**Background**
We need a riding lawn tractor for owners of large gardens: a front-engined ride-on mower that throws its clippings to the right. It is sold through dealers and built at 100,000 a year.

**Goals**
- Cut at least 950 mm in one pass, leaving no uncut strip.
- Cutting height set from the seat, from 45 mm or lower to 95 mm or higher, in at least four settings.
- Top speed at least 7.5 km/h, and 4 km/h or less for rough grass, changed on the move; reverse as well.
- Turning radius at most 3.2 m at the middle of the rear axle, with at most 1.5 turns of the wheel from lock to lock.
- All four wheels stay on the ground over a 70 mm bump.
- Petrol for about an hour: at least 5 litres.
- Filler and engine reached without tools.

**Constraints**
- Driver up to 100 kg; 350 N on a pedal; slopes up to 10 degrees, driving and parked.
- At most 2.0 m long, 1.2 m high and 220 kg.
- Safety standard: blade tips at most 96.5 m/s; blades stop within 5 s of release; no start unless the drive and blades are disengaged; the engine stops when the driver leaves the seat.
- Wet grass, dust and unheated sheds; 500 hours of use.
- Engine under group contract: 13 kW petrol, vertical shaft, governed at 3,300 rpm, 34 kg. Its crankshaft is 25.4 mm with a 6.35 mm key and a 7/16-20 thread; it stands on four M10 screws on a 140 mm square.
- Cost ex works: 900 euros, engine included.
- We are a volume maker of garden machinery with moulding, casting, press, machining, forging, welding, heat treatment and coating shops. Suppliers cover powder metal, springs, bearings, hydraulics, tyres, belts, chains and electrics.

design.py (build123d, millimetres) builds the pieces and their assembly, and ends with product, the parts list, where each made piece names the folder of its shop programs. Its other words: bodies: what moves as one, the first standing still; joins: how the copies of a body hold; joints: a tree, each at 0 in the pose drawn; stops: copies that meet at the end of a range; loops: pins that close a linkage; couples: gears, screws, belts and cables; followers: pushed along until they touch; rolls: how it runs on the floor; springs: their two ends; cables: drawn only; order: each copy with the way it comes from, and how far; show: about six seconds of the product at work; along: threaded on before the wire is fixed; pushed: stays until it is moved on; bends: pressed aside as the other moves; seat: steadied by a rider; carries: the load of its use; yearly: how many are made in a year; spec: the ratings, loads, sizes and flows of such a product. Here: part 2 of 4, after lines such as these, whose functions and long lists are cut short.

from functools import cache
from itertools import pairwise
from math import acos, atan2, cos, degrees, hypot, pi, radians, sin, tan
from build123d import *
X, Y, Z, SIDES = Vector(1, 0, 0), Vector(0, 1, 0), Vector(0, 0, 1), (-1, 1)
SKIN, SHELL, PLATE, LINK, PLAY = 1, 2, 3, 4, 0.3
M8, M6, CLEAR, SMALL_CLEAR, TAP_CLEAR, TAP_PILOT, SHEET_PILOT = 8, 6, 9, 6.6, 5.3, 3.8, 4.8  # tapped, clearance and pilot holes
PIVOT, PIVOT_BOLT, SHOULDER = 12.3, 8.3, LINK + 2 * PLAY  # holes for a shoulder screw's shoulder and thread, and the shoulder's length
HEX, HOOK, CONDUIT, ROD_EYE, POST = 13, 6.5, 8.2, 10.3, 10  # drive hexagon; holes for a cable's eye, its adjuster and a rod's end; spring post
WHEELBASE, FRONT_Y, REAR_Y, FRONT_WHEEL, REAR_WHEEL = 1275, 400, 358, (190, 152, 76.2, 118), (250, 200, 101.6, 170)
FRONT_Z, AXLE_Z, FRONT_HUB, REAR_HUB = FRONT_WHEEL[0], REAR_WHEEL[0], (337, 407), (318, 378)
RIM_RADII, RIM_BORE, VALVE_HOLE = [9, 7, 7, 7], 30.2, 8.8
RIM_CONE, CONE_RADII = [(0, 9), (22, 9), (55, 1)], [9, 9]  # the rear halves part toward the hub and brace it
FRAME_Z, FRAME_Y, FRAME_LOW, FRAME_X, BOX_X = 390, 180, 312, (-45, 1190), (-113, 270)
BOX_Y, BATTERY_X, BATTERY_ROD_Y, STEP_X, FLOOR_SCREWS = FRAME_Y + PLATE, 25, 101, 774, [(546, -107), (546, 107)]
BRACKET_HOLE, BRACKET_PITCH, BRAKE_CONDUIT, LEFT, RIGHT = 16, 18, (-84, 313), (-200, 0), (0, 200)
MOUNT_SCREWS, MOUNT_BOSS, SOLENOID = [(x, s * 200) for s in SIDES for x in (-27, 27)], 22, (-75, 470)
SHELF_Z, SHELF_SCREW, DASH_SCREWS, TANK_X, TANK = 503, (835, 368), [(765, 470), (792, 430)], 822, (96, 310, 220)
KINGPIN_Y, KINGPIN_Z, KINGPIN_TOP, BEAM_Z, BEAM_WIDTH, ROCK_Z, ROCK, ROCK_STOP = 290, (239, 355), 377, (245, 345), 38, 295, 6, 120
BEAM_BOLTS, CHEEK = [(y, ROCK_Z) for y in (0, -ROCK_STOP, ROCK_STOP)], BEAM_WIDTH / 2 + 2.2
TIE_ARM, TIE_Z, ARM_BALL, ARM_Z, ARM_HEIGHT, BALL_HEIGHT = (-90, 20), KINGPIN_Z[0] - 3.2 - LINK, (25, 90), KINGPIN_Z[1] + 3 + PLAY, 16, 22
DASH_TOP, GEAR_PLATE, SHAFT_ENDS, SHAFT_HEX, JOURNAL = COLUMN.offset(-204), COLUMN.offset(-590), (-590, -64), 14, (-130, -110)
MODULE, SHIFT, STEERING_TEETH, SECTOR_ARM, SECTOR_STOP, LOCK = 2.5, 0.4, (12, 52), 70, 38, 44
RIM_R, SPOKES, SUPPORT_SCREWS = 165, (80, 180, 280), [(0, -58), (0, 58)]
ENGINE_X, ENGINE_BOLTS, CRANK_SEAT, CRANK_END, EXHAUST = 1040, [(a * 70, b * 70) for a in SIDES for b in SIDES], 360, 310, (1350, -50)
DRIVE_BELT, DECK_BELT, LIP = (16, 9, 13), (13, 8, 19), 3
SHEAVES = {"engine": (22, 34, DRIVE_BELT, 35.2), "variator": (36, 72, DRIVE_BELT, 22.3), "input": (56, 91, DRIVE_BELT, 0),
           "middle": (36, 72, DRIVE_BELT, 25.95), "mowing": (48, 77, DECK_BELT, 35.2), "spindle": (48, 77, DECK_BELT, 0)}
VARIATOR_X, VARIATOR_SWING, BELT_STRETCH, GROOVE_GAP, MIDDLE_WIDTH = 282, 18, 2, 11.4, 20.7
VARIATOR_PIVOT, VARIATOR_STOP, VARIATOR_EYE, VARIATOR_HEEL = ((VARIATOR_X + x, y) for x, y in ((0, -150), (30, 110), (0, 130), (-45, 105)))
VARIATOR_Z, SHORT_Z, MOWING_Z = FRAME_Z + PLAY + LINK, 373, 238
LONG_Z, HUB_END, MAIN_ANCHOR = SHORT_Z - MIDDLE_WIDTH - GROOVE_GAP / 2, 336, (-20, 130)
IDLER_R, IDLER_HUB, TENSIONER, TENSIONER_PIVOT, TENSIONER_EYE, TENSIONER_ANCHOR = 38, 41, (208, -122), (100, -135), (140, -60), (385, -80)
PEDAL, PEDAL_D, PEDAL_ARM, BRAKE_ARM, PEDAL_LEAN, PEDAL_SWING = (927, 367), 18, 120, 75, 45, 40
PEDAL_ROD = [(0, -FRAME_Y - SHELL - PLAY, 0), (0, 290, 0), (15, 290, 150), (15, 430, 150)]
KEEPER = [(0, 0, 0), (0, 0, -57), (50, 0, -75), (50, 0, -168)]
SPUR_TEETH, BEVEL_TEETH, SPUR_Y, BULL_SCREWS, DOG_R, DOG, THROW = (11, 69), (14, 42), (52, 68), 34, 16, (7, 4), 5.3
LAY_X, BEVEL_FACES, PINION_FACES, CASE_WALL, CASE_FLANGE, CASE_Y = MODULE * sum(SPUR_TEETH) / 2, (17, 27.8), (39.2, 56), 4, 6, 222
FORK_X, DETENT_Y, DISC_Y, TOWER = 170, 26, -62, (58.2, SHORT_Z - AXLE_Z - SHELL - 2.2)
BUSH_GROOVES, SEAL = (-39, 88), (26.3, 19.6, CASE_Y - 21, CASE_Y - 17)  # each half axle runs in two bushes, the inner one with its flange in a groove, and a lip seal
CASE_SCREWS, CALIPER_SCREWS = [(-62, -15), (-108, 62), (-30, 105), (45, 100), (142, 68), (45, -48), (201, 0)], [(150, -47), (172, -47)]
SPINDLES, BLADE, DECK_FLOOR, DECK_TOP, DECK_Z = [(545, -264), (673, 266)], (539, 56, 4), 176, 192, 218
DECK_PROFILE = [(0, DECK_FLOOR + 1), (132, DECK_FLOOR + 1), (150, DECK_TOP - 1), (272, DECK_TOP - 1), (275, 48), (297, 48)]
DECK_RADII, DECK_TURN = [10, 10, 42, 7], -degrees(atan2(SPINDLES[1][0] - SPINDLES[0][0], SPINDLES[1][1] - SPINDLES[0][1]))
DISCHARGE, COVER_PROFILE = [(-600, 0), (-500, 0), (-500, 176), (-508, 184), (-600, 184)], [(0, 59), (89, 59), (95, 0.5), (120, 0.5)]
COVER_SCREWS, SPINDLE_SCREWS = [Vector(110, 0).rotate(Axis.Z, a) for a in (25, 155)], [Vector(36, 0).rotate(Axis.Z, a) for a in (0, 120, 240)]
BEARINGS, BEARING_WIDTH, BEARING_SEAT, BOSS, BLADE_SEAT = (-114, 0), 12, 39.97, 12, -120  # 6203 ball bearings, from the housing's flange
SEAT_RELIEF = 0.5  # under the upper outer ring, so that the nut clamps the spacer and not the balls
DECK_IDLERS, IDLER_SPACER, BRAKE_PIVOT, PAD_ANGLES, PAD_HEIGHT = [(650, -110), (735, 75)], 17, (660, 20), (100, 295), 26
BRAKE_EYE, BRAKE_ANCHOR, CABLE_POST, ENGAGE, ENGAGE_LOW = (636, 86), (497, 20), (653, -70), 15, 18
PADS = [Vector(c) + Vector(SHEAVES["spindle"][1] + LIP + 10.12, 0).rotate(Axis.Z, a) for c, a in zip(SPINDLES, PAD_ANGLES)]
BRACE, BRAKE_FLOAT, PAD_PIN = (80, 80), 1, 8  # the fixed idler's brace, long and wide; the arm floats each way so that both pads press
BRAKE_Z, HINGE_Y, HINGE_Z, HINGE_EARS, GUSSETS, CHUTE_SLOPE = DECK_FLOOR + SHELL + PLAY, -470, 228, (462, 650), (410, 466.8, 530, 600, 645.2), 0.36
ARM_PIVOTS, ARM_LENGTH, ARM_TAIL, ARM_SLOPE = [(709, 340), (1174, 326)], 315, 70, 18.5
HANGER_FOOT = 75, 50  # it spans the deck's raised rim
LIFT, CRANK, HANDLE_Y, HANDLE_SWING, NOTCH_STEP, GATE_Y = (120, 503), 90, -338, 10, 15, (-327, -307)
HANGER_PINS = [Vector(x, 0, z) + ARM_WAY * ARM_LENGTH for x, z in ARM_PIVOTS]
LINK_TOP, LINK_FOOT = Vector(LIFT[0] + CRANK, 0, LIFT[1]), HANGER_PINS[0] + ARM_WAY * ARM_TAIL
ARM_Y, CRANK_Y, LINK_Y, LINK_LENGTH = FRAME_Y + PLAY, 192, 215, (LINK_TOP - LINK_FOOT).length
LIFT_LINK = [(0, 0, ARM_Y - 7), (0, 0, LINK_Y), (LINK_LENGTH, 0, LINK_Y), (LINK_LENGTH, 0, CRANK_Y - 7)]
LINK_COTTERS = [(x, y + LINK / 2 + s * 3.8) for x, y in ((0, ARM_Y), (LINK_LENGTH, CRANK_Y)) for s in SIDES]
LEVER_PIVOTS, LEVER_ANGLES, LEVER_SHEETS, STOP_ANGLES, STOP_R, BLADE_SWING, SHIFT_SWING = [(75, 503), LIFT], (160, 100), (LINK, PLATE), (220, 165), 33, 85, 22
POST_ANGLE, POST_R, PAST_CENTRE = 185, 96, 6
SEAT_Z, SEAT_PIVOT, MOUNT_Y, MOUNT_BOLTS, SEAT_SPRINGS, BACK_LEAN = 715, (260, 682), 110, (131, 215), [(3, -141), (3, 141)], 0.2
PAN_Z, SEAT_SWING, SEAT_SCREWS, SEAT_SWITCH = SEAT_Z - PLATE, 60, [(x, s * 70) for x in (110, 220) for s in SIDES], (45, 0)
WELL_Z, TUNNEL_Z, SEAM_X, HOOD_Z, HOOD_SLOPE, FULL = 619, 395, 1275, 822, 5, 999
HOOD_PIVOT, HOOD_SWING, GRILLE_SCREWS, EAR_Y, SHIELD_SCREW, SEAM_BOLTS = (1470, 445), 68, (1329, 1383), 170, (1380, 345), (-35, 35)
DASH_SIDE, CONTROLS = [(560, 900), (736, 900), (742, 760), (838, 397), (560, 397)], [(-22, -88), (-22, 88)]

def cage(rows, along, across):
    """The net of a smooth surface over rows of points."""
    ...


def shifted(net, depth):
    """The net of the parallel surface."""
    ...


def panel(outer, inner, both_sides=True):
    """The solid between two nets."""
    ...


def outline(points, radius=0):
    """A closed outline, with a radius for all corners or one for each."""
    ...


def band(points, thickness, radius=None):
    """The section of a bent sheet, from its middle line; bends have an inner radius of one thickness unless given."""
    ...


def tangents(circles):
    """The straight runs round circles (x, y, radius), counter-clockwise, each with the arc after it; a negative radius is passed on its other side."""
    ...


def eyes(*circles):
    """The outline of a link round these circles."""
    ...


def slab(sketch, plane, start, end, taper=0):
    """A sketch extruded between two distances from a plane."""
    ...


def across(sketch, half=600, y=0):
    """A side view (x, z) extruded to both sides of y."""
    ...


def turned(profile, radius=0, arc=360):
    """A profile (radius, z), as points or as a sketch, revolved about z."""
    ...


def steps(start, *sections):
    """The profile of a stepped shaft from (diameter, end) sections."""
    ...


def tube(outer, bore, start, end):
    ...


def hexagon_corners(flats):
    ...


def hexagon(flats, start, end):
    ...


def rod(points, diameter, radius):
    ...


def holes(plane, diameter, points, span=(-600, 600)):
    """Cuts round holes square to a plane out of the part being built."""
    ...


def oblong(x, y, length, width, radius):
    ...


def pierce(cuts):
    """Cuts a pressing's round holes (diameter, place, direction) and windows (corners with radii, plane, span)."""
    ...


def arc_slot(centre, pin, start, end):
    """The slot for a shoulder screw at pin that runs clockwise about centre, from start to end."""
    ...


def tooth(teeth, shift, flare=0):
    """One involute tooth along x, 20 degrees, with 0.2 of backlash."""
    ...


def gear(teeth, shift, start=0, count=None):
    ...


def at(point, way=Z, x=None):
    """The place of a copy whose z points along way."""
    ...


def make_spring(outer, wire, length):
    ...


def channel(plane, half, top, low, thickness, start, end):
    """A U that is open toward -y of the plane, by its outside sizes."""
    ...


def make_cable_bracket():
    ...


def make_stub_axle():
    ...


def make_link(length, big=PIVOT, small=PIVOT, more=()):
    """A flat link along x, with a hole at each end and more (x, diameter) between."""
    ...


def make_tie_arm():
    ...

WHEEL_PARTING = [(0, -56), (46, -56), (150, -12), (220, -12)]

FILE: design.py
def wheel_form(less):
    """Rim, spokes and hub: the outside, or the room within walls of this thickness."""
    with BuildPart() as form:
        half, low = 15 - less, -12 - less
        add(turned([(RIM_R - half, low), (RIM_R + half, low), (RIM_R + half - 0.6, half), (RIM_R - half + 0.6, half)], [0, 0, half - 1, half - 1]))
        add(turned([(0, -56 - less), (46 - less, -56 - less), (45 - less, -33 - less), (0, -33 - less)], [0, 0, 6 - less, 0]))
        plan = outline([(30, less - 30), (125, less - 21), (162, less - 48), (162, 48 - less), (125, 21 - less), (30, 30 - less)], [0, 30, 0, 0, 30, 0])
        dish = turned([(40 + 1.7 * less, -58 - less), (165, -14 - less), (165, 11 - less), (140, 6 - less), (40 + 1.8 * less, -36 - less / 4)])
        add([(slab(plan, Plane.XY, -70, 20, 1) & dish).rotate(Axis.Z, angle) for angle in SPOKES])
    return form.part


def scallops():
    """The finger rests under the rim."""
    return [tube(24, 0, RIM_R - 17, RIM_R + 17).moved(at((0, 0, -21), X.rotate(Axis.Z, 4 + 8 * k))) for k in range(45)]


def make_steering_wheel():
    top = SHAFT_ENDS[1]
    with BuildPart() as wheel:
        add(wheel_form(0))
        add(wheel_form(3.5), mode=Mode.SUBTRACT)
        add(turned([*WHEEL_PARTING, (220, -90), (0, -90)]), mode=Mode.SUBTRACT)
        add(turned([(42.4, -56), (43.1, -108), (45.2, -108), (46, -56)]))
        add(turned([(0, -34), (22, -34), (21, top), (11.6, top), (11, JOURNAL[0]), (0, JOURNAL[0])]))
        add(turned([(0, -30), (18.5, -30), (17.5, top + 4), (0, top + 4)]), mode=Mode.SUBTRACT)
        add(slab(outline(hexagon_corners(SHAFT_HEX + 1.3)), Plane.XY, JOURNAL[0], top, 0.52), mode=Mode.SUBTRACT)
        holes(Plane.XY, CLEAR, [(0, 0)])
        add(scallops(), mode=Mode.SUBTRACT)
    return wheel.part


def make_wheel_cap():
    return turned([(0, -29.5), (16, -29.5), (16.2, -42), (18.5, -42), (18.8, -33), (18.85, -29.5), (36, -30), (36.3, -33), (38.5, -33), (38, -27.5), (0, -26.5)])


def make_steering_support():
    with BuildPart() as support:
        add(turned([(0, 0), (55, 0), (44, 94), (0, 94)], [0, 0, 4, 0]))
        add([slab(eyes((0, 0.8 * y, 5), (0, y, 5)), Plane.XY, 0, 18, 1) for _, y in SUPPORT_SCREWS])
        add(turned([(0, 0), (52.5, 0), (41.8, 91.5), (14, 91.5), (13.6, 74), (11.15, 74), (11.35, 94), (0, 94)], [0, 0, 2, 0, 0, 0, 0, 0]), mode=Mode.SUBTRACT)
        holes(Plane.XY, TAP_PILOT, SUPPORT_SCREWS, (0, 16))
    return support.part


# Wheels
def rim_profile(wheel):
    _, _, seat, width = wheel
    web = RIM_CONE if wheel == REAR_WHEEL else [(0, 1)]
    return [*web, (seat - 24, 1), (seat - 16, width / 2 - 34), (seat - 2, width / 2 - 26), (seat - 1, width / 2 + 1), (seat + 14, width / 2 + 1)]


def rim_radii(wheel):
    return CONE_RADII * (wheel == REAR_WHEEL) + RIM_RADII


def valve_seat(wheel):
    """The tyre's side of the well's wall, facing the tyre."""
    a, b = (Vector(r, 0, z) for r, z in rim_profile(wheel)[-5:-3])
    return Plane((a + b) / 2, z_dir=Y.cross(b - a)).offset(SHELL / 2)


def rim_cuts(wheel, valve):  # the valve is in the inner half
    return [(RIM_BORE, (0, 0, rim_profile(wheel)[0][1]), Z), *[(VALVE_HOLE, valve_seat(wheel).origin, valve_seat(wheel).z_dir)] * valve]


def make_rim_half(wheel, valve=False):
    with BuildPart() as rim:
        add(turned(band(rim_profile(wheel), SHELL, rim_radii(wheel))))
        pierce(rim_cuts(wheel, valve))
    return rim.part


def make_keyed_tube(outer, bore, start, end, key):
    with BuildPart() as hub:
        add(tube(outer, bore, start, end))
        add(slab(outline([p[:2] for p in oblong(bore / 2, 0, key * 0.8, key + 0.1, 0)]), Plane.XY, start, end), mode=Mode.SUBTRACT)
    return hub.part


def make_hub_cap():
    return turned([(18.1, 0), (20.4, 0), (20, 25), (0, 25), (0, 23), (17.85, 23)], [0, 0, 4, 0, 0, 2])


# Belt drive
def sheave_profile(kind):
    root, rim, (_, _, angle), _ = SHEAVES[kind]
    knee, rise = SHELL / 2 * tan(radians(angle / 2)), (rim - root) * tan(radians(angle))
    return [(0, SHELL / 2), (root - knee, SHELL / 2), (rim - knee, SHELL / 2 + rise), (rim + LIP, SHELL / 2 + rise)]


def make_sheave(kind):
    bore = SHEAVES[kind][3]
    with BuildPart() as sheave:
        add(turned(band(sheave_profile(kind), SHELL, 3 * SHELL)))
        add(tube(bore, 0, -1, 3) if bore else hexagon(HEX + 0.1, -1, 3), mode=Mode.SUBTRACT)
    return sheave.part


def belt_radius(kind, gap=0):
    """Where the back of the belt runs between two sheaves that stand this far apart."""
    root, _, (width, _, angle), _ = SHEAVES[kind]
    return root + (width - gap) / 2 / tan(radians(angle))


def pulley(x, y, z, gap=0):
    return [at((x, y, z + side * gap / 2), Z * side, X) for side in SIDES]


def make_variator_arm():
    with BuildPart() as arm:
        with BuildSketch():
            add(eyes((*VARIATOR_PIVOT, 16), (VARIATOR_X, 0, 49)))
            add(eyes((VARIATOR_X, 0, 49), *[(*p, 14) for p in (VARIATOR_STOP, VARIATOR_EYE, VARIATOR_HEEL)]))
        extrude(amount=LINK)
        for diameter, points in ((PIVOT, [VARIATOR_PIVOT]), (48.4, [(VARIATOR_X, 0)]), (CLEAR, [p + X * VARIATOR_X for p in SPINDLE_SCREWS]), (PIVOT_BOLT, [VARIATOR_STOP])):
            holes(Plane.XY, diameter, points)
    return arm.part


def make_tensioner_arm():
    with BuildPart() as arm:
        with BuildSketch():
            add([eyes((*TENSIONER_PIVOT, 17), (*end, 14)) for end in (TENSIONER, TENSIONER_EYE)])
        extrude(amount=LINK)
        holes(Plane.XY, PIVOT, [TENSIONER_PIVOT])
    return arm.part


def make_belt_keeper():  # keeps both slack belts from dragging on the engine's pulley
    return rod(KEEPER, 8, 12)


def make_pedal():
    with BuildPart() as pedal:
        add(rod(PEDAL_ROD, PEDAL_D, 27))
        holes(Plane.XZ, M8, [(0, 0)], (-PEDAL_ROD[0][1] - 18, 200))
    return pedal.part


def make_pedal_arm():
    return make_link(PEDAL_ARM, PEDAL_D + 0.2, HOOK, [(BRAKE_ARM, HOOK)])


def make_pedal_pad():
    with BuildPart() as pad:
        with BuildSketch():
            Circle(20)
            with PolarLocations(21, 12):
                Circle(3, mode=Mode.SUBTRACT)
            Circle(PEDAL_D / 2 - 0.3, mode=Mode.SUBTRACT)
        extrude(amount=100)
    return pad.part


def make_headed_shaft(start, *sections):
    """A shaft from (diameter, end) sections; those of the sizes 13 and 18 are hexagons."""
    with BuildPart() as shaft:
        for (size, end), begin in zip(sections, [start, *(end for _, end in sections)]):
            add(hexagon(size, begin, end) if size in (HEX, 18) else tube(size, 0, begin, end))
    return shaft.part


PULLEY_SEAT, INPUT_SEAT = DECK_Z - DECK_FLOOR - SHELL, SHORT_Z - AXLE_Z - SHELL
SPINDLE_SHAFT = BLADE_SEAT - 17, (12, BLADE_SEAT - 3.6), (HEX, BLADE_SEAT), (24, BEARINGS[0]), (17, PULLEY_SEAT - 0.5), (HEX, PULLEY_SEAT + 3.6), (12, PULLEY_SEAT + 17)
VARIATOR_SHAFT = BLADE_SEAT, (24, BEARINGS[0]), (17, VARIATOR_Z - HUB_END - 4), (12, VARIATOR_Z - HUB_END + 13)

INPUT_SHAFT = 30, (12, PINION_FACES[0] + 3), (HEX, PINION_FACES[1]), (16, INPUT_SEAT), (HEX, INPUT_SEAT + 3.6), (12, INPUT_SEAT + 15.5)
LAY_SHAFT = (-SPUR_Y[1] - 9, (12, -SPUR_Y[1] + 3), (HEX, -SPUR_Y[0]), (16, 0.2 - BEVEL_FACES[0]), (18, BEVEL_FACES[0] - 0.2),
             (16, SPUR_Y[0]), (HEX, SPUR_Y[1] - 3), (12, SPUR_Y[1] + 9))


def spindle_casting(stock=0):
    """The housing with its screw holes cored; stock is left in the bearing seats."""
    (low, upper), mouth, floor = BEARINGS, BEARING_SEAT / 2 - stock, BEARING_SEAT / 2 - 2.5 * stock
    high, lower = upper + BEARING_WIDTH, low + BEARING_WIDTH
    with BuildPart() as casting:
        add(turned([(mouth, low), (23.5, low), (25.5, -6), (45.8, -6), (46, 0), (24, 0), (23.6, high), (mouth, high), (floor, upper - SEAT_RELIEF), (19, upper - SEAT_RELIEF), (17, lower), (floor, lower)],
                   [0, 0, 2, 0, 0, 0, 0, 0, 0, 0, 0, 0]))
        with Locations(SPINDLE_SCREWS):
            add(turned([(0, -BOSS), (7.8, -BOSS), (8, -5), (0, -5)]))
            add(turned([(0, -BOSS), (3.2, -BOSS), (2.9, 0), (0, 0)]), mode=Mode.SUBTRACT)
        split(bisect_by=Plane((-43, 0, 0), z_dir=(1, 0, 0.012)))  # a flat for the gate
    return casting.part


def make_spindle_housing():
    with BuildPart() as housing:
        add(spindle_casting())
        holes(Plane.XY, M8, SPINDLE_SCREWS)
    return housing.part


# Transaxle
def case_form(wall):
    """The chambers round the gears and shafts, grown by a wall."""
    def bore(x, radius, start, end):
        return tube(2 * (radius + wall), 0, start, end).moved(at((x, 0, 0), Y, X))

    def drum(x, radius, start, end, draft=0.035):
        r, a, b = radius + wall, start - wall, end + wall
        wedge = slab(outline([(a, r + 1), (a - 2 * r * draft, -r - 1), (b + 2 * r * draft, -r - 1), (b, r + 1)]), Plane.YZ, x - r - 1, x + r + 1)
        chamber = bore(x, radius, a - 20, b + 20) & wedge
        return chamber.fillet(2 + wall / 2, chamber.edges().filter_by(GeomType.ELLIPSE))
    with BuildPart() as form:
        add([drum(0, 92, 48, 75), drum(0, 47, -30, 79), drum(LAY_X, 58, -28.5, 28.5), drum(LAY_X, 22, 51, 80, 0.05), drum(FORK_X - 8, 24, -10, 10, 0.05)])
        add([drum(0, 18.5, y - 2.5, y + 2.5) for y in BUSH_GROOVES])
        ends = 2 * (not wall)
        add([bore(0, 13.03, -CASE_Y - ends, CASE_Y + ends), bore(LAY_X, 11.03, -50 - ends, 52), bore(FORK_X, 6.1, -37 + 2 * ends, 72 + ends)])
    return form.part


CASE_PLAN = [(-40, -CASE_Y), (40, -CASE_Y), (40, -75), (62, -50), (130, -50), (140, -56), (184, -56), (211, 0), (184, 46), (158, 80), (120, 95), (58, 112),
             (40, CASE_Y), (-40, CASE_Y), (-42, 115), (-120, 88), (-120, 38), (-72, -28), (-40, -50)]
CASE_FIN = [(-170, 0), (170, 0), (170, 16), (78, 95), (46, 95), (-33, 50), (-170, 16)]  # y and z; it carries the wheels' bending over the gear chambers


def case_room(upper):
    """The inside of a half: the upper one takes the input shaft, the lower one the detent."""
    with BuildPart() as room:
        add(case_form(0))
        with Locations(MOUNT_SCREWS):
            add(turned([(0, 0), (4.3, 0), (3.6, MOUNT_BOSS), (0, MOUNT_BOSS)]))
        with Locations((LAY_X, 0) if upper else (FORK_X, DETENT_Y)):
            add(turned([(0, 0), (24.5, 0), (23, TOWER[0]), (10.7, TOWER[0]), (9.6, TOWER[1]), (0, TOWER[1])] if upper else [(0, 0), (3.1, 0), (2.3, 25), (0, 25)]))
    return room.part


def case_casting(upper):
    """One half of the housing as cast, standing on its joint face."""
    with BuildPart() as case:
        add(case_form(CASE_WALL).split(Plane.XY))
        add(slab(outline(CASE_PLAN, 4), Plane.XY, 0, CASE_FLANGE, 0.6))
        add(slab(outline(CASE_FIN), Plane.YZ, -5, 5) & across(outline([(-3.8, 0), (3.8, 0), (2, 100), (-2, 100)])))
        with Locations(MOUNT_SCREWS):
            add(turned([(0, 0), (9.2, 0), (8.5, MOUNT_BOSS), (0, MOUNT_BOSS)]))
        with Locations((LAY_X, 0) if upper else (FORK_X, DETENT_Y)):
            add(turned([(0, 40), (28, 40), (27, TOWER[0] + CASE_WALL), (16, TOWER[0] + CASE_WALL), (14.5, TOWER[1]), (0, TOWER[1])] if upper else [(0, 0), (6.8, 0), (6, 32), (0, 32)]))
        add(case_room(upper), mode=Mode.SUBTRACT)
    return case.part


def make_case(upper):
    with BuildPart() as case:
        add(case_casting(upper))
        holes(Plane.XY, CLEAR, MOUNT_SCREWS)
        holes(Plane.XY, M6 if upper else SMALL_CLEAR, CASE_SCREWS + CALIPER_SCREWS)
        if upper:
            holes(Plane.XY, 22, [(LAY_X, 0)])
        else:
            holes(Plane.XY, 6.5, [(FORK_X, DETENT_Y)], (0, 28))
            mirror(about=Plane.XY, mode=Mode.REPLACE)
    return case.part


GEAR_BUSH = 20, 16.1, BEVEL_FACES[0] + 0.4, BEVEL_FACES[1] - 0.4


def make_bevel(teeth, mate, shift, faces, start, stock=0):
    """A straight bevel gear with its apex at the origin."""
    cone, length = atan2(teeth, mate), MODULE * hypot(teeth, mate) / 2
    back = Plane((0, 0, length / cos(cone)), x_dir=(cos(cone), 0, -sin(cone)), z_dir=(sin(cone), 0, cos(cone)))
    section, root = back * tooth(teeth / cos(cone), shift, 0.3), back.from_local_coords((length * tan(cone) - MODULE * (1.2 - shift), 0))
    toe, heel = (section.transform_geometry(Matrix([[k, 0, 0, 0], [0, k, 0, 0], [0, 0, k, 0]])).outer_wire() for k in (0.75, 1.15))
    inner, outer, rim = root * 0.73, root * 1.2, MODULE * (teeth / 2 + (1 + shift) * cos(cone))
    with BuildPart() as bevel:
        add(turned([(0, faces[0]), (inner.X - 1.5, faces[0]), (inner.X, inner.Z), (outer.X, outer.Z), (outer.X, faces[1]), (0, faces[1])] if teeth > mate else
                   [(0, faces[0]), (root.X * faces[0] / root.Z, faces[0]), (outer.X, outer.Z), (0, outer.Z)]))
        with PolarLocations(0, teeth, start):
            add(Solid.make_loft([toe, heel], ruled=True))
        add(turned([(0, 0), (rim - faces[1] / 30, 0), (rim, faces[1]), (0, faces[1])]), mode=Mode.INTERSECT)
        if teeth > mate:
            holes(Plane.XY, GEAR_BUSH[0] - stock, [(0, 0)])
            holes(Plane.XY, 8.8, [Vector(DOG_R, 0).rotate(Axis.Z, 30 + 60 * k) for k in range(6)])
        else:
            add(hexagon(HEX + 0.1, 0, 60), mode=Mode.SUBTRACT)
    return bevel.part


def make_bevel_pinion():
    return make_bevel(*BEVEL_TEETH, SHIFT, PINION_FACES, 90)


def make_bevel_gear(stock=0):
    return make_bevel(*BEVEL_TEETH[::-1], -SHIFT, BEVEL_FACES, 90 + 180 / BEVEL_TEETH[1], stock)


COLLAR, COLLAR_GROOVE = (23, BEVEL_FACES[0] - THROW - 0.1), (18, LINK + 0.4)


def make_dog_collar(grooved=True):
    with BuildPart() as collar:
        Cylinder(COLLAR[0], 2 * COLLAR[1])
        with PolarLocations(DOG_R, 3, 90):
            Cylinder(DOG[0] / 2, 2 * (COLLAR[1] + DOG[1]))
        add(hexagon(18.2, -20, 20), mode=Mode.SUBTRACT)
        if grooved:
            add(tube(50, 2 * COLLAR_GROOVE[0], -COLLAR_GROOVE[1] / 2, COLLAR_GROOVE[1] / 2), mode=Mode.SUBTRACT)
    return collar.part


def make_fork():
    with BuildPart() as fork:
        with BuildSketch():
            add(eyes((0, 0, 27), (FORK_X - LAY_X, 0, 13)))
            Circle(COLLAR_GROOVE[0] + 0.4, mode=Mode.SUBTRACT)
            add(outline([(0, -18.4), (0, 18.4), (-8, 18.4), (-8, 30), (-30, 30), (-30, -30), (-8, -30), (-8, -18.4)]), mode=Mode.SUBTRACT)
        extrude(amount=LINK / 2, both=True)
        holes(Plane.XY, 12.1, [(FORK_X - LAY_X, 0)])
    return fork.part


DETENTS, FORK_SHAFT = [DETENT_Y + k * THROW for k in (-1, 0, 1)], (-26, 90)


def make_fork_shaft():
    with BuildPart() as shaft:
        add(tube(12, 0, *FORK_SHAFT))
        add([Solid.make_torus(7.8, 3, Plane.XY.offset(y)) for y in DETENTS], mode=Mode.SUBTRACT)
        holes(Plane.YZ, 4, [(0, FORK_SHAFT[1] - 8)])
    return shaft.part


def make_spur_pinion():
    with BuildPart() as pinion:
        add(slab(gear(SPUR_TEETH[0], SHIFT), Plane.XY, *SPUR_Y))
        add(hexagon(HEX + 0.1, *SPUR_Y), mode=Mode.SUBTRACT)
    return pinion.part


BULL_WIDTH, BULL_HOLES = 14, [Vector(BULL_SCREWS, 0).rotate(Axis.Z, 45 + 90 * k) for k in range(4)]


def make_bull_gear():
    with BuildPart() as wheel:
        add(slab(gear(SPUR_TEETH[1], -SHIFT), Plane.XY, SPUR_Y[0], SPUR_Y[0] + BULL_WIDTH))
        holes(Plane.XY, 44.1, [(0, 0)])
        holes(Plane.XY, CLEAR, BULL_HOLES)
        holes(Plane.XY, 30, [Vector(59, 0).rotate(Axis.Z, 36 * k) for k in range(10)])
    return wheel.part


def make_brake_disc():
    with BuildPart() as disc:
        add(turned(steps(-SPUR_Y[1], (24, DISC_Y - 2.5), (84, DISC_Y + 2.5), (21, -SPUR_Y[0]))))
        add(hexagon(HEX + 0.1, -80, 0), mode=Mode.SUBTRACT)
    return disc.part


# Mowing deck
DECK_MIDDLE = Location((Vector(SPINDLES[0]) + SPINDLES[1]) / 2, (0, 0, DECK_TURN))
COVERS = [Location((*centre, DECK_FLOOR + SHELL), (0, 0, DECK_TURN + turn)) for centre, turn in zip(SPINDLES, (180, 0))]
STRAP_Z, STRAP_R, STRAP_ANGLES = DECK_PROFILE[-1][1] - SHELL / 2, 289.5, (-130, -45, -13)
STRAP_BOLTS = [Vector(*SPINDLES[0], STRAP_Z) + (X * STRAP_R).rotate(Axis.Z, angle) for angle in STRAP_ANGLES]
DECK_CUTS = [*[(SMALL_CLEAR, p, Z) for p in STRAP_BOLTS], *[(d, (*tuple(Vector(p))[:2], DECK_FLOOR), Z) for d, places in (
    (48.4, SPINDLES), (CLEAR, [p + centre for centre in SPINDLES for p in SPINDLE_SCREWS] + [DECK_IDLERS[1]]), (PIVOT_BOLT, [BRAKE_PIVOT]),
    (SHEET_PILOT, [(cover * Pos(p)).position for cover in COVERS for p in COVER_SCREWS])) for p in places]]


def stadium(section):
    """A section (radius, z) carried round both spindles."""
    half = (Vector(SPINDLES[1]) - SPINDLES[0]).length / 2
    with BuildPart() as part:
        add([turned(section, arc=180).moved(Pos(0, half)), across(section, half)])
        add(part.part.rotate(Axis.Z, 180))
    return part.part.moved(DECK_MIDDLE)


def make_deck():
    with BuildPart() as deck:
        add(stadium(band(DECK_PROFILE, SHELL, DECK_RADII)))
        add(slab(outline(DISCHARGE), Plane.YZ, 200, 900), mode=Mode.SUBTRACT)
        pierce(DECK_CUTS)
    return deck.part


def make_discharge_strap():
    with BuildPart() as strap:
        with BuildSketch(Plane.XY.offset(STRAP_Z - PLATE)):
            with BuildLine(mode=Mode.PRIVATE):
                path = CenterArc(SPINDLES[0], STRAP_R - 2, STRAP_ANGLES[0] - 1, STRAP_ANGLES[-1] - STRAP_ANGLES[0] + 2)
            SlotArc(path.edge(), 22)
        extrude(amount=PLATE)
        holes(Plane.XY, SMALL_CLEAR, STRAP_BOLTS)
    return strap.part


COVER_RADII, BELT_COVER_CUTS = [12, 5], [(SMALL_CLEAR, p, Z) for p in COVER_SCREWS]


def make_belt_cover():
    with BuildPart() as cover:
        add(turned(band(COVER_PROFILE, SKIN, COVER_RADII), arc=180))
        pierce(BELT_COVER_CUTS)
    return cover.part


def make_deck_hanger(front=False):
    pin, (length, width), side = HANGER_PINS[front].Z - DECK_TOP, HANGER_FOOT, -1 if front else 1
    with BuildPart() as hanger:
        add(slab(band([(side * width, LINK / 2), (side * LINK / 2, LINK / 2), (side * LINK / 2, 80)], LINK), Plane.YZ, -length, 14))
        add(across(outline([(-length, -1), (0, -1), (0, 14), (14, pin - 10), (14, pin + 13), (-16, pin + 13), (-48, 14), (-length, 14)], [0, 0, 4, 8, 10, 10, 8, 4])), mode=Mode.INTERSECT)
        holes(Plane.XZ, PIVOT_BOLT, [(0, pin)])
    return hanger.part


def make_idler_brace():  # ties the top of the fixed idler's spacer to the deck's raised rim
    length, width = BRACE
    with BuildPart() as brace:
        add(slab(eyes((0, 0, 18), *[(x, s * (width / 2 - 8), 8) for x, s in ((length - 26, -1), (length - 8, -1), (length - 8, 1), (length - 26, 1))]), Plane.XY, 0, PLATE))
        holes(Plane.XY, CLEAR, [(0, 0)])
    return brace.part


EDGE_LENGTH, EDGE_ANGLE = 110, 30


def make_blade(ground=True):
    half, side, thick = BLADE[0] / 2 - 1.5, BLADE[1] / 2, BLADE[2]
    with BuildPart() as blade:
        add(slab(outline([(-half, -6), (-half, side), (half - 120, side), (half - 108, 6), (half, 6), (half, -side), (120 - half, -side), (108 - half, -6)]), Plane.XY, 0, thick))
        wing = slab(band([(5, thick / 2), (12, thick / 2), (30, thick / 2 + 13)], thick, 12), Plane.YZ, half - 100, half)
        add([wing, wing.rotate(Axis.Z, 180)])
        add(hexagon(HEX + 0.1, 0, thick), mode=Mode.SUBTRACT)
        if ground:
            bevel = slab(outline([(-side, 0.5), (-side + thick / tan(radians(EDGE_ANGLE)), thick + 0.5), (-side, thick + 0.5)]), Plane.YZ, half - EDGE_LENGTH, half)
            add([bevel, bevel.rotate(Axis.Z, 180)], mode=Mode.SUBTRACT)
    return blade.part


def make_idler_arm():
    right, left = (tuple(pad)[:2] for pad in PADS)
    pull = Vector(BRAKE_EYE) - BRAKE_ANCHOR
    with BuildPart() as arm:
        with BuildSketch():
            add([eyes((*BRAKE_PIVOT, 16), (*end, r)) for end, r in ((left, 12), (DECK_IDLERS[0], 15), (BRAKE_EYE, 12))])
            add(eyes((*DECK_IDLERS[0], 15), (*right, 12)))
            with Locations(BRAKE_PIVOT):  # square to the spring's pull
                SlotCenterToCenter(2 * BRAKE_FLOAT, PIVOT, rotation=degrees(atan2(pull.Y, pull.X)) + 90, mode=Mode.SUBTRACT)
        extrude(amount=LINK)
    return arm.part


def chute_top(x, y):
    return x, y, 206 + CHUTE_SLOPE * (y + 485)


@cache
def chute_nets():
    """The outside and the inside; the edge at the hinge is bevelled for the mould."""
    near = [(312, -468, 186), chute_top(330, -458), chute_top(500, -458), chute_top(668, -494), (696, -511, 110)]
    knee = [(290, -500, 176), chute_top(300, -500), chute_top(490, -500), chute_top(652, -518), (697, -540, 72)]
    mouth = [(122, -666, 116), chute_top(134, -674), chute_top(235, -738), chute_top(376, -757), (406, -751, 58)]
    inner = cage([mouth, knee, near], [20], [8, FULL, 8])
    *outer, edge = shifted(inner, -3)
    return [*outer, [p + (p - q).normalized() * 1.6 for p, q in zip(edge, outer[-1])]], inner


def chute_ribs():
    def rib(x):
        top = HINGE_Z + 10 if x > HINGE_EARS[0] else HINGE_Z - 6
        points = [(y, chute_top(x, y)[2] + 1.5) for y in (-502 if x == GUSSETS[-1] else -545, -460.5)] + [(-461, top), (-478, top)]
        drafted = across(outline([(x - 1.7, 180), (x + 1.7, 180), (x + 1.1, 240), (x - 1.1, 240)]))
        return slab(outline(points, [0, 0, 4, 6]), Plane.YZ, x - 2, x + 2) & drafted
    spine = outline([(-486, 207.6), (-483, 207.6), (-483.3, HINGE_Z + 3), (-485.7, HINGE_Z + 3)])
    return [*map(rib, GUSSETS), slab(spine, Plane.YZ, GUSSETS[1], GUSSETS[3])]


def make_chute():
    with BuildPart() as chute:
        add(panel(*chute_nets(), both_sides=False))
        add(chute_ribs())
        holes(Plane.YZ, 8.5, [(HINGE_Y, HINGE_Z)], HINGE_EARS)
    return chute.part


def make_chute_bracket():
    middle, half, rest = sum(HINGE_EARS) / 2, (HINGE_EARS[1] - HINGE_EARS[0]) / 2, chute_top(0, -458)[2] + 1.65
    with BuildPart() as bracket:
        add(channel(Plane((middle, 0, 0), x_dir=X, z_dir=Y), half, -DECK_TOP, -250, PLATE, -490, -420))
        add(slab(outline([(-420, 190), (-420, 215), (-462, HINGE_Z + 11), (-481, HINGE_Z + 11), (-481, rest), (-450, rest), (-450, 190)], [0, 6, 8, 9, 8, 3, 0]), Plane.YZ, *HINGE_EARS), mode=Mode.INTERSECT)
        holes(Plane.YZ, 8.3, [(HINGE_Y, HINGE_Z)], HINGE_EARS)
    return bracket.part


HINGE_PIN = HINGE_EARS[0] - HINGE_EARS[1] - 10, (8, 0), (14, 2.5)


def make_hinge_pin():
    return turned(steps(*HINGE_PIN))


# Deck lift and hand levers
CRANK_HUB = 28, 20.25, CRANK_Y + LINK, CRANK_Y + LINK + 26
LIFT_SHAFT, HUB_BOLT_Y = (20, 0, HANDLE_Y - 16, CRANK_HUB[3]), sum(CRANK_HUB[2:]) / 2


def make_lift_shaft():
    with BuildPart() as shaft:
        add(tube(*LIFT_SHAFT))
        holes(Plane.YZ, 12.25, [(0, HANDLE_Y)])
        holes(Plane.YZ, 8.2, [(0, HUB_BOLT_Y)])
    return shaft.part


def make_crank():
    return make_link(CRANK, 20.3, ROD_EYE)


def make_crank_hub():
    with BuildPart() as hub:
        add(tube(*CRANK_HUB))
        holes(Plane.YZ, 8.2, [(0, HUB_BOLT_Y)])
    return hub.part


def make_lift_arm(tail):
    return make_link(ARM_LENGTH + tail, PIVOT, ROD_EYE, [(ARM_LENGTH, PIVOT)]) if tail else make_link(ARM_LENGTH)


def make_lift_link():
    with BuildPart() as link:
        add(rod(LIFT_LINK, 10, 15))
        holes(Plane.XZ, 2.7, LINK_COTTERS)
    return link.part


STOP_PINS = [(X * STOP_R).rotate(Axis.Z, stop - lever) for stop, lever in zip(STOP_ANGLES, LEVER_ANGLES)]
BLADE_POST, SHIFT_EYE = (X * POST_R).rotate(Axis.Z, POST_ANGLE - LEVER_ANGLES[0]), (-26, 9)


def make_blade_plate():
    end = STOP_PINS[0].rotate(Axis.Z, BLADE_SWING)
    with BuildPart() as plate:
        with BuildSketch():
            add(eyes((58, 0, 12), (BLADE_POST.X, BLADE_POST.Y, 12), (0, 0, 47), (end.X, end.Y, 14.5), (0, 0, 22)))
            add(arc_slot((0, 0), STOP_PINS[0], -BLADE_SWING, 0), mode=Mode.SUBTRACT)
        extrude(amount=LINK)
        holes(Plane.XY, PIVOT, [(0, 0)])
    return plate.part


def make_lever_plate():  # of the shift lever; it turns on the lift bush's flange
    with BuildPart() as plate:
        with BuildSketch():
            add(eyes((0, 0, 47), (58, 0, 12)))
            add(arc_slot((0, 0), STOP_PINS[1], 0, SHIFT_SWING), mode=Mode.SUBTRACT)
        extrude(amount=PLATE)
        holes(Plane.XY, 32.3, [(0, 0)])
        holes(Plane.XY, HOOK, [SHIFT_EYE])
    return plate.part


def make_grip(bore):
    """A hand grip along z, ribbed toward the front; the rod ends at z = 0."""
    with BuildPart() as grip:
        for z, x, length, width in ((-70, 0, 24, 22), (-45, 1, 30, 26), (-20, 0, 30, 27), (4, 3, 42, 32), (14, 3, 40, 31)):
            with BuildSketch(Plane.XY.offset(z)), Locations((x, 0)):
                RectangleRounded(length, width, 0.4 * width)
        loft()
        fillet(grip.edges().group_by(Axis.Z)[-1], 4)
        with Locations([(15.6, 0, -10 - 6 * k) for k in range(9)]):
            Box(5, 40, 2.5, mode=Mode.SUBTRACT)
        holes(Plane.XY, 7, [(-5, 0)], (13, 20))
        holes(Plane.XY, bore - 0.6, [(0, 0)], (-71, 0))
    return grip.part


def make_knob():
    return turned([(4.7, -24), (10, -24), (12, -10), (22, -2), (22, 12), (0, 14), (0, 0), (4.7, 0)], [0, 1, 8, 5, 8, 0, 0, 0])


# Bought parts
def make_screw(d, length, shoulder=None):
    """A hexagon washer head screw; a shoulder is (diameter, length), and stands on z = 0."""
    size, rise = shoulder or (d, 0)
    with BuildPart() as screw:
        add(turned(steps(-length, (d, 0), *[shoulder] * bool(shoulder), (max(2.1 * d, size + 8), rise + 1.5))))
        add(hexagon(round(1.6 * d), rise + 1.5, rise + 1.5 + 0.6 * d))
    return screw.part

def make_bolt(d, length, flats, head):  # ISO 4017
    with BuildPart() as bolt:
        add([tube(d, 0, -length, 0), hexagon(flats, 0, head)])
    return bolt.part


def make_nut(d, flats, height, collar=0, flange=0):
    with BuildPart() as nut:
        add(hexagon(flats, 0, height))
        if collar or flange:
            add(tube(flats - 1, 0, height, height + collar) if collar else tube(flange, 0, 0, 2))
        holes(Plane.XY, d, [(0, 0)])
    return nut.part


def make_post(length):
    return turned(steps(0, (POST, length), (16, length + 4)))


def make_tapping_screw():
    return turned(steps(-16, (4.8, 0), (9.5, 3.5)), [0, 0, 0, 0, 2, 0])


def make_bush(bore, flange):
    return turned([(bore / 2 + 0.05, flange), (bore / 2 + 6, flange), (bore / 2 + 6, 0), (bore / 2 + 3, 0), (bore / 2 + 3, flange - 20), (bore / 2 + 0.05, flange - 20)])


def make_cotter(d, shaft):
    with BuildPart() as cotter:
        add([tube(d, 0, -shaft / 2 - 4, shaft / 2 + 1.8), tube(d + 3, d - 1, -d / 3, d / 3).moved(at((0, 0, shaft / 2 + d / 2 + 2), X))])
    return cotter.part


def make_tyre(wheel, pitches):
    radius, width, seat, rim = wheel
    half, base = width / 2, radius - 6
    side = [(seat - 1, rim / 2 - 27.6), (seat + 0.05, rim / 2), (seat + 15, rim / 2), (seat + 24, half - 4), (base - 40, half), (base - 8, half - 5), (base, half / 2)]
    block = outline([(-3, -15), (7, -15), (14, -1), (8, 15), (-4, 15), (-14, 13), (-7, -1), (-14, -13)][::-1]).scale(width / 176)
    with BuildPart() as tyre:
        add(turned([*side, *[(r, -z) for r, z in side[::-1]]], [0, 0, 0, 20, 100, 14, 200, 200, 14, 100, 20, 0, 0, 0]))
        lugs = [slab(block, Plane((radius - 0.6 - 1.3 * k * k, 0, k * width * 0.182), x_dir=Y * (-1) ** k, z_dir=(1, 0, 0.085 * k)), -10, 0).rotate(Axis.Z, 180 / pitches * (k % 2)) for k in range(-2, 3)]
        with PolarLocations(0, pitches):
            add(lugs)
        ribs = [across(outline([(base - 36, s * (half - 6)), (base - 34, s * (half + 1)), (base - 12, s * (half - 1)), (base - 5, s * (half - 7)), (base - 12, s * (half - 12))]), radius / 32) for s in SIDES]
        with PolarLocations(0, 64):
            add(ribs)
    return tyre.part


def make_engine():  # 13 kW, vertical shaft
    with BuildPart() as engine:
        add(turned([(0, 0), (112, 0), (125, 40), (125, 200), (160, 215), (160, 290), (100, 305), (100, 320), (0, 320)], [0, 0, 10, 8, 8, 20, 3, 6, 0]))
        with Locations((220, 0, 130)):
            Box(230, 170, 140)
        with Locations((-40, 135, 140)):
            Cylinder(36, 150)
        holes(Plane.XY, 32.2, [(0, 0)], (0, 60))
        holes(Plane.XY, 10, ENGINE_BOLTS, (0, 26))
        holes(Plane.XY, 28.1, [(EXHAUST[0] - ENGINE_X, EXHAUST[1])], (0, 75))
    return engine.part


def make_crankshaft():  # 1 inch, with a 1/4 inch key, tapped 7/16-20
    with BuildPart() as shaft:
        add(turned(steps(CRANK_END, (25.4, CRANK_SEAT), (32, FRAME_Z + 59.8))))
        with Locations((12.7, 0, CRANK_END + 24)):
            Box(4.8, 6.35, 44)
        holes(Plane.XY, 11.1, [(0, 0)], (0, CRANK_END + 32))
    return shaft.part


def make_muffler():
    with BuildPart() as muffler:
        with Locations((1386, 0, 305)):
            Box(126, 270, 130)
        fillet(muffler.edges(), 14)
        with Locations((SHIELD_SCREW[0], 0, SHIELD_SCREW[1])):
            Cylinder(10, 2 * (EAR_Y - LINK - SKIN), rotation=(90, 0, 0))
        holes(Plane.XZ, M8, [SHIELD_SCREW])
        holes(Plane.XY, 28.1, [EXHAUST], (355, 380))
    return muffler.part


def make_differential():  # with both axles, keyed for the wheels
    end = REAR_HUB[1] - 0.5
    with BuildPart() as unit:
        add(turned(steps(-end, (19.95, -25), (72, 42), (86, SPUR_Y[0]), (44, SPUR_Y[1]), (19.95, end))))
        with Locations([(10, 0, s * sum(REAR_HUB) / 2) for s in SIDES]):
            Box(7.2, 6, 50, mode=Mode.SUBTRACT)
        holes(Plane.XY, M8, BULL_HOLES, (40, 60))
        for side in SIDES:
            holes(Plane.XY, M8, [(0, 0)], (side * end - 18, side * end + 18))
    return unit.part


def make_belt(section, *wheels):
    """A V-belt round wheels (x, y, radius of its back, z)."""
    width, height, angle = section
    narrow, levels = width / 2 - height * tan(radians(angle)), [Z * wheel[3] for wheel in wheels]
    shape = outline([(0, -width / 2), (height, -narrow), (height, narrow), (0, width / 2)]).face()
    with BuildPart() as belt:
        for (run, arc), (a, b) in zip(tangents([wheel[:3] for wheel in wheels]), pairwise([*levels, levels[0]])):
            start, end = (shape.moved(at(p, run % 0, Z.cross(run % 0))) for p in (run @ 0 + a, run @ 1 + b))
            add([Solid.extrude(start, run @ 1 + b - run @ 0 - a), Solid.sweep(end, arc.moved(Pos(b)))])
    return belt.part


def make_idler_hub():
    middle = IDLER_HUB / 2
    return turned([(4.01, 0), (9, 0), (9, middle - 5), (12, middle - 5), (12, middle + 5), (9, middle + 5), (9, IDLER_HUB), (4.01, IDLER_HUB)])


def make_idler():
    half = [(10, 7), (IDLER_R - 3, 7), (IDLER_R - 3, 14.5), (IDLER_R + 6, 14.5), (IDLER_R + 6, 13), (IDLER_R, 13)]
    return turned([*[(r, IDLER_HUB / 2 + z) for r, z in [(12.1, 5.1), (10, 5.1), *half]], *[(r, IDLER_HUB / 2 - z) for r, z in [*half[::-1], (10, 5.1), (12.1, 5.1)]]])


def make_ball_stud():
    with BuildPart() as stud:
        add([turned(steps(-28, (10, 0), (7, BALL_HEIGHT))), hexagon(15, 0, 6)])
        with Locations((0, 0, BALL_HEIGHT)):
            Sphere(8)
    return stud.part


def make_ball_socket():
    with BuildPart() as socket:
        Sphere(12)
        split(bisect_by=Plane.XY.offset(-3.4))
        add(tube(15, 0, 9, 38).moved(at((0, 0, 0), X)))
        Sphere(8.1, mode=Mode.SUBTRACT)
        holes(Plane.YZ, 10, [(0, 0)], (16, 38))
    return socket.part


def make_caliper():
    with BuildPart() as caliper:
        add(slab(outline([p[:2] for p in oblong(161, -47, 40, 16, 0)], 3), Plane.XY, CASE_FLANGE, CASE_FLANGE + 4))
        add(slab(outline([p[:2] for p in oblong(146, DISC_Y - 4, 52, 22, 0)], 3), Plane.XY, CASE_FLANGE, 32))
        add(tube(88, 0, DISC_Y - 2.8, DISC_Y + 2.8).moved(at((LAY_X, 0, 0), Y)), mode=Mode.SUBTRACT)
        holes(Plane.XY, SMALL_CLEAR, CALIPER_SCREWS)
        add(turned(steps(-DISC_Y + 15, (10, -DISC_Y + 19.4), (16, -DISC_Y + 22))).moved(at((134, 0, 20), -Y)))
    return caliper.part


def snap_in(hole, depth, bezel, height, sheet=SKIN):
    """The body of a switch or holder that snaps into a round hole."""
    r = hole / 2 - 0.05
    return turned([(0, -depth), (r - 1, -depth), (r + 0.45, -sheet - 1), (r + 0.45, -sheet - 0.05), (r, -sheet - 0.05), (r, 0), (bezel / 2, 0), (bezel / 2 - 1, height), (0, height)])


def make_control():
    with BuildPart() as body:
        add(snap_in(36, 24, 44, 4))
        add(across(outline([(-3, -18), (3, -18), (5.5, -12), (12.3, 5), (-12.3, 5), (-5.5, -12)]), 2.2), mode=Mode.SUBTRACT)
        holes(Plane.XZ, 6.2, [(0, -12)], (-8, 8))
    return body.part


def make_control_lever():
    with BuildPart() as lever:
        add(across(outline([(-3, -14), (3, -14), (3, 30), (-12, 52), (-17, 48), (-3, 28)]), 2))
        add(across(outline([(-26, 52), (-12, 38), (-2, 48), (-16, 74), (-28, 70)], 4), 13))
        with Locations((0, 0, -12)):
            Cylinder(3, 15.6, rotation=(90, 0, 0))
    return lever.part


def make_key_switch():
    with BuildPart() as switch:
        add(snap_in(28, 30, 36, 5))
        add(across(outline([(-4, 4), (4, 4), (4, 12), (12, 16), (12, 34), (-12, 34), (-12, 16), (-4, 12)]), 1.5))
    return switch.part


def make_lamp_holder():
    with BuildPart() as holder:
        add(snap_in(20, 22, 26, 4))
        holes(Plane.XY, 15, [(0, 0)], (-10, 5))
    return holder.part


def make_bulb():  # BA15s
    return turned([(0, -10), (7.5, -10), (7.5, 10), (13, 18), (13, 34), (0, 34)], [0, 0, 4, 8, 11, 0])


def make_battery():  # size U1
    with BuildPart() as battery:
        with Locations((0, 0, 80)):
            Box(131, 196, 160)
        fillet(battery.edges().filter_by(Axis.X).group_by(Axis.Z)[-1], 7)
        fillet(battery.edges().filter_by(Axis.Y).group_by(Axis.Z)[0], 3)
        with Locations([(-45, s * 70, 171) for s in SIDES]):
            Box(6, 16, 24)
    return battery.part


def make_grommet():
    return turned([(7.5, -PLATE - 2), (12, -PLATE - 2), (12, -PLATE), (11, -PLATE), (11, 0), (14, 0), (14, 2.5), (7.5, 2.5)])


def make_solenoid():
    with BuildPart() as solenoid:
        add([slab(eyes((0, -30, 9), (0, 30, 9)), Plane.XY, 0, 3), tube(40, 0, 0, 50)])
        with Locations([(s * 11, 0, 56) for s in SIDES]):
            Cylinder(3, 14)
        holes(Plane.XY, SMALL_CLEAR, [(0, s * 30) for s in SIDES])
    return solenoid.part


def make_torsion_spring(arbor, length, legs):
    """A coil along z, with a leg from each end through the given points."""
    with BuildPart() as spring:
        add(tube(arbor + 6, arbor + 1, 0, length))
        add([rod(leg, 2, 3) for leg in legs])
    return spring.part


def make_tank_strap():
    half, top = TANK[0] / 2 + 1.5, TANK[2] + 1.5
    with BuildPart() as strap:
        with BuildSketch(Plane.XZ):
            add(outline([(-half - 2, -3.5), (half, -3.5), (half, top), (-half - 2, top)], [1.6, 1.6, 25.5, 25.5]))
            offset(amount=-1.5, mode=Mode.SUBTRACT)
        extrude(amount=6, both=True)
    return strap.part


# Places that the assembly and its joints share
AXLE, KINGPINS, DOWN = Pos(0, 0, AXLE_Z), [Vector(WHEELBASE, s * KINGPIN_Y) for s in SIDES], -Z
LAY, DIFFERENTIAL, INPUT = at((LAY_X, 0, AXLE_Z), Y, X), at((0, 0, AXLE_Z), Y, X), Pos(LAY_X, 0, AXLE_Z)
HUBS = [at((WHEELBASE, 0, FRONT_Z), Y * s, X) for s in SIDES], [at((0, 0, AXLE_Z), Y * s, X) for s in SIDES]
HOUSINGS = [*[Pos(*centre, DECK_FLOOR) for centre in SPINDLES], at((VARIATOR_X, 0, VARIATOR_Z), DOWN, X)]
SPACERS = [Pos(*DECK_IDLERS[0], BRAKE_Z + LINK), Pos(*DECK_IDLERS[1], DECK_FLOOR + SHELL)]
IDLERS = [*[place * Pos(Z=IDLER_SPACER) for place in SPACERS], at((*TENSIONER, FRAME_Z + PLAY), DOWN)]
LINKS = [Plane(LINK_FOOT, LINK_TOP - LINK_FOOT, Y * s) for s in SIDES]
PIN, HANDLE, BRAKE_CAM = Vector(0, HINGE_Y, HINGE_Z), Vector(LIFT[0], HANDLE_Y, LIFT[1]), Vector(134, DISC_Y - 15.2, AXLE_Z + 20)
PEDAL_AT, SEAT_AT, TIE_AT = Vector(PEDAL[0], 0, PEDAL[1]), Vector(SEAT_PIVOT[0], 0, SEAT_PIVOT[1]), Vector(WHEELBASE + TIE_ARM[0], 0, TIE_Z)
PEDAL_WAY, PEDAL_Y = Z.rotate(Axis.Y, -PEDAL_LEAN), FRAME_Y + SHELL + PLAY
CONTROL_AT = [DASH_TOP.location * Pos(p) for p in CONTROLS]
# Extension springs, from post to post: outer diameter, wire, height of the axis, the moving end, the fixed end
PULLS = {"Variator spring": (26, 3.2, FRAME_Z + 18, VARIATOR_EYE, MAIN_ANCHOR), "Tensioner spring": (18, 2.2, FRAME_Z + 18, TENSIONER_EYE, TENSIONER_ANCHOR),
         "Brake spring": (22, 2.8, DECK_FLOOR + 20, BRAKE_EYE, BRAKE_ANCHOR)}
POST_Z = FRAME_Z, FRAME_Z, DECK_FLOOR + SHELL
HANDLE_LEGS = [(7.75, 0, 10.8), (6.8, 35, 10.8), (6.8, 35, 62)], [(0, 7.75, 1.2), (30, 10.8, 1.2), (30, 10.8, -18)]
CHUTE_LEGS = [(-2, 5.4, 1.2), (-50, -33.2, 1.2), (-50, -33.2, 12)], [(4, 4, 18.8), (35, -32.2, 18.8), (35, -32.2, 8)]
HANDLE_COIL, CHUTE_COIL = at(HANDLE + X * 11, X, Y), at(PIN + X * 612, X, Y)
SEAT_SPRING, DETENT_SPRING = (32, 5, PAN_Z - WELL_Z - 8), (6, 0.8, 18.15)
EXHAUST_PIPE = 28, 25, 355, FRAME_Z + 75
SPINDLE_SPACER, PULLEY_SPACER = (22, 18, BEARINGS[0] + BEARING_WIDTH, BEARINGS[1]), (22, 18, BEARING_WIDTH, PULLEY_SEAT)
VARIATOR_HUB, AXLE_SLEEVE = (22, 16.97, BEARING_WIDTH, VARIATOR_Z - HUB_END), (25, 21, CASE_Y + 3 + PLAY, REAR_HUB[0])
KINGPIN_TUBE, FRONT_HUB_TUBE = (30, 26, *KINGPIN_Z), (30, 26, *FRONT_HUB)
ENGINE_HUB, REAR_HUB_TUBE = (35, 25.5, MOWING_Z - 6, CRANK_SEAT, 6.35), (30, 20, *REAR_HUB, 6)
ENGINE_GAP, AXLE_COLLAR, IDLER_TUBE = 11.2, (36, 20.2, 0, PLATE), (18, 9, 0, IDLER_SPACER)
BRACE_TUBE = 18, 9, 0, DECK_TOP - DECK_FLOOR - SHELL
# Cable brackets: the first hole, the way that the foot points, the way that the face under it looks
BLADE_AT = Vector(LEVER_PIVOTS[0][0], -BOX_Y - BRACKET_HOLE, LEVER_PIVOTS[0][1])
POST_AT, DEAD_CENTRE = BLADE_AT + X.rotate(Axis.Y, -POST_ANGLE) * POST_R, X.rotate(Axis.Y, BLADE_SWING - POST_ANGLE - PAST_CENTRE)
BRACKETS = {name: Plane(Vector(hole) - normal * BRACKET_HOLE, way, normal) for name, (hole, way, normal) in {
    "pedal": ((724, FRAME_Y + BRACKET_HOLE, 368), X.rotate(Axis.Y, -27), Y), "selector": ((1066, FRAME_Y + BRACKET_HOLE, 353), X.rotate(Axis.Y, -155), Y),
    "variator": ((440, 75, FRAME_Z - PLATE - BRACKET_HOLE), X.rotate(Axis.Z, 165), DOWN), "pedal switch": ((938, PEDAL_Y - 14, FRAME_Z + BRACKET_HOLE), -Y, Z),
    "shift": ((30, BOX_Y + BRACKET_HOLE, 476), X, Y), "blade": (BLADE_AT - DEAD_CENTRE * 150, DEAD_CENTRE, -Y), "blade switch": (POST_AT - X * 19, -X, -Y),
    "deck": ((468, -62, DECK_FLOOR + SHELL + BRACKET_HOLE), X, Z), "reverse switch": ((64, BOX_Y + BRACKET_HOLE, 574), -X, Y)}.items()}
SWITCHES = [Plane(BRACKETS[name].from_local_coords((0, 0, BRACKET_HOLE)), z_dir=BRACKETS[name].x_dir) for name in ("pedal switch", "blade switch", "reverse switch")]


def pull_ends(name):
    """Where an extension spring meets its two posts."""
    _, _, z, moving, fixed = PULLS[name]
    a, b = Vector(*moving, z), Vector(*fixed, z)
    return a + (b - a).normalized() * POST / 2, b + (a - b).normalized() * POST / 2


def make_pull_spring(name):
    a, b = pull_ends(name)
    return make_spring(*PULLS[name][:2], (b - a).length)


def pull_spring(name):
    a, b = pull_ends(name)
    return at(a, b - a) * make_pull_spring(name)


def on_end(points):
    """The place of a grip on the end of a rod."""
    way = (Vector(points[-1]) - points[-2]).normalized()
    return at(points[-1], way, X - way * way.X)


if __name__ == "__main__":
    screw, small_screw, long_small_screw, shoulder_screw = make_screw(8, 16), make_screw(6, 12), make_screw(6, 16), make_screw(8, 16, (12, SHOULDER))
    post, beam_bolt, nut, weld_nut, bracket = make_post(32), make_screw(12, 16, (16, 2 * CHEEK + LINK)), make_nut(8, 13, 6.8, 2.4), make_nut(8, 14, 6.5), make_cable_bracket()
    tapping_screw, flange_nut, nut_m6, nut_m10 = make_tapping_screw(), make_nut(12, 18, 10, flange=26), make_nut(6, 10, 5.2, 1.8), make_nut(10, 16, 8.4, 3)
    thin_nut, washer, end_washer, wave_washer = make_nut(12, 18, 6), tube(37, 21, 0, 3), tube(28, 8.4, 0, 2), tube(24, 13, 0, 0.5)
    large_bush, small_bush, push_nut, cotter, long_cotter = make_bush(20, 3), make_bush(16, 2), tube(20, 12, 0, 1.5), make_cotter(4, 20), make_cotter(8, 20)
    inner_ring, outer_ring, housing, spindle_shaft = tube(24.4, 17, 0, 12), tube(40, 25, 0, 12), make_spindle_housing(), make_headed_shaft(*SPINDLE_SHAFT)
    sheave = {kind: make_sheave(kind) for kind in SHEAVES}
    front_rim, rear_rim, front_tyre, rear_tyre = make_rim_half(FRONT_WHEEL), make_rim_half(REAR_WHEEL), make_tyre(FRONT_WHEEL, 36), make_tyre(REAR_WHEEL, 38)
    stub_axle, tie_arm, stud, socket, idler_hub, idler = make_stub_axle(), make_tie_arm(), make_ball_stud(), make_ball_socket(), make_idler_hub(), make_idler()
    bevel_gear = make_bevel_gear()
    hanger, lift_arm, lift_link, crank, keeper = make_deck_hanger(), make_lift_arm(ARM_TAIL), make_lift_link(), make_crank(), make_belt_keeper()
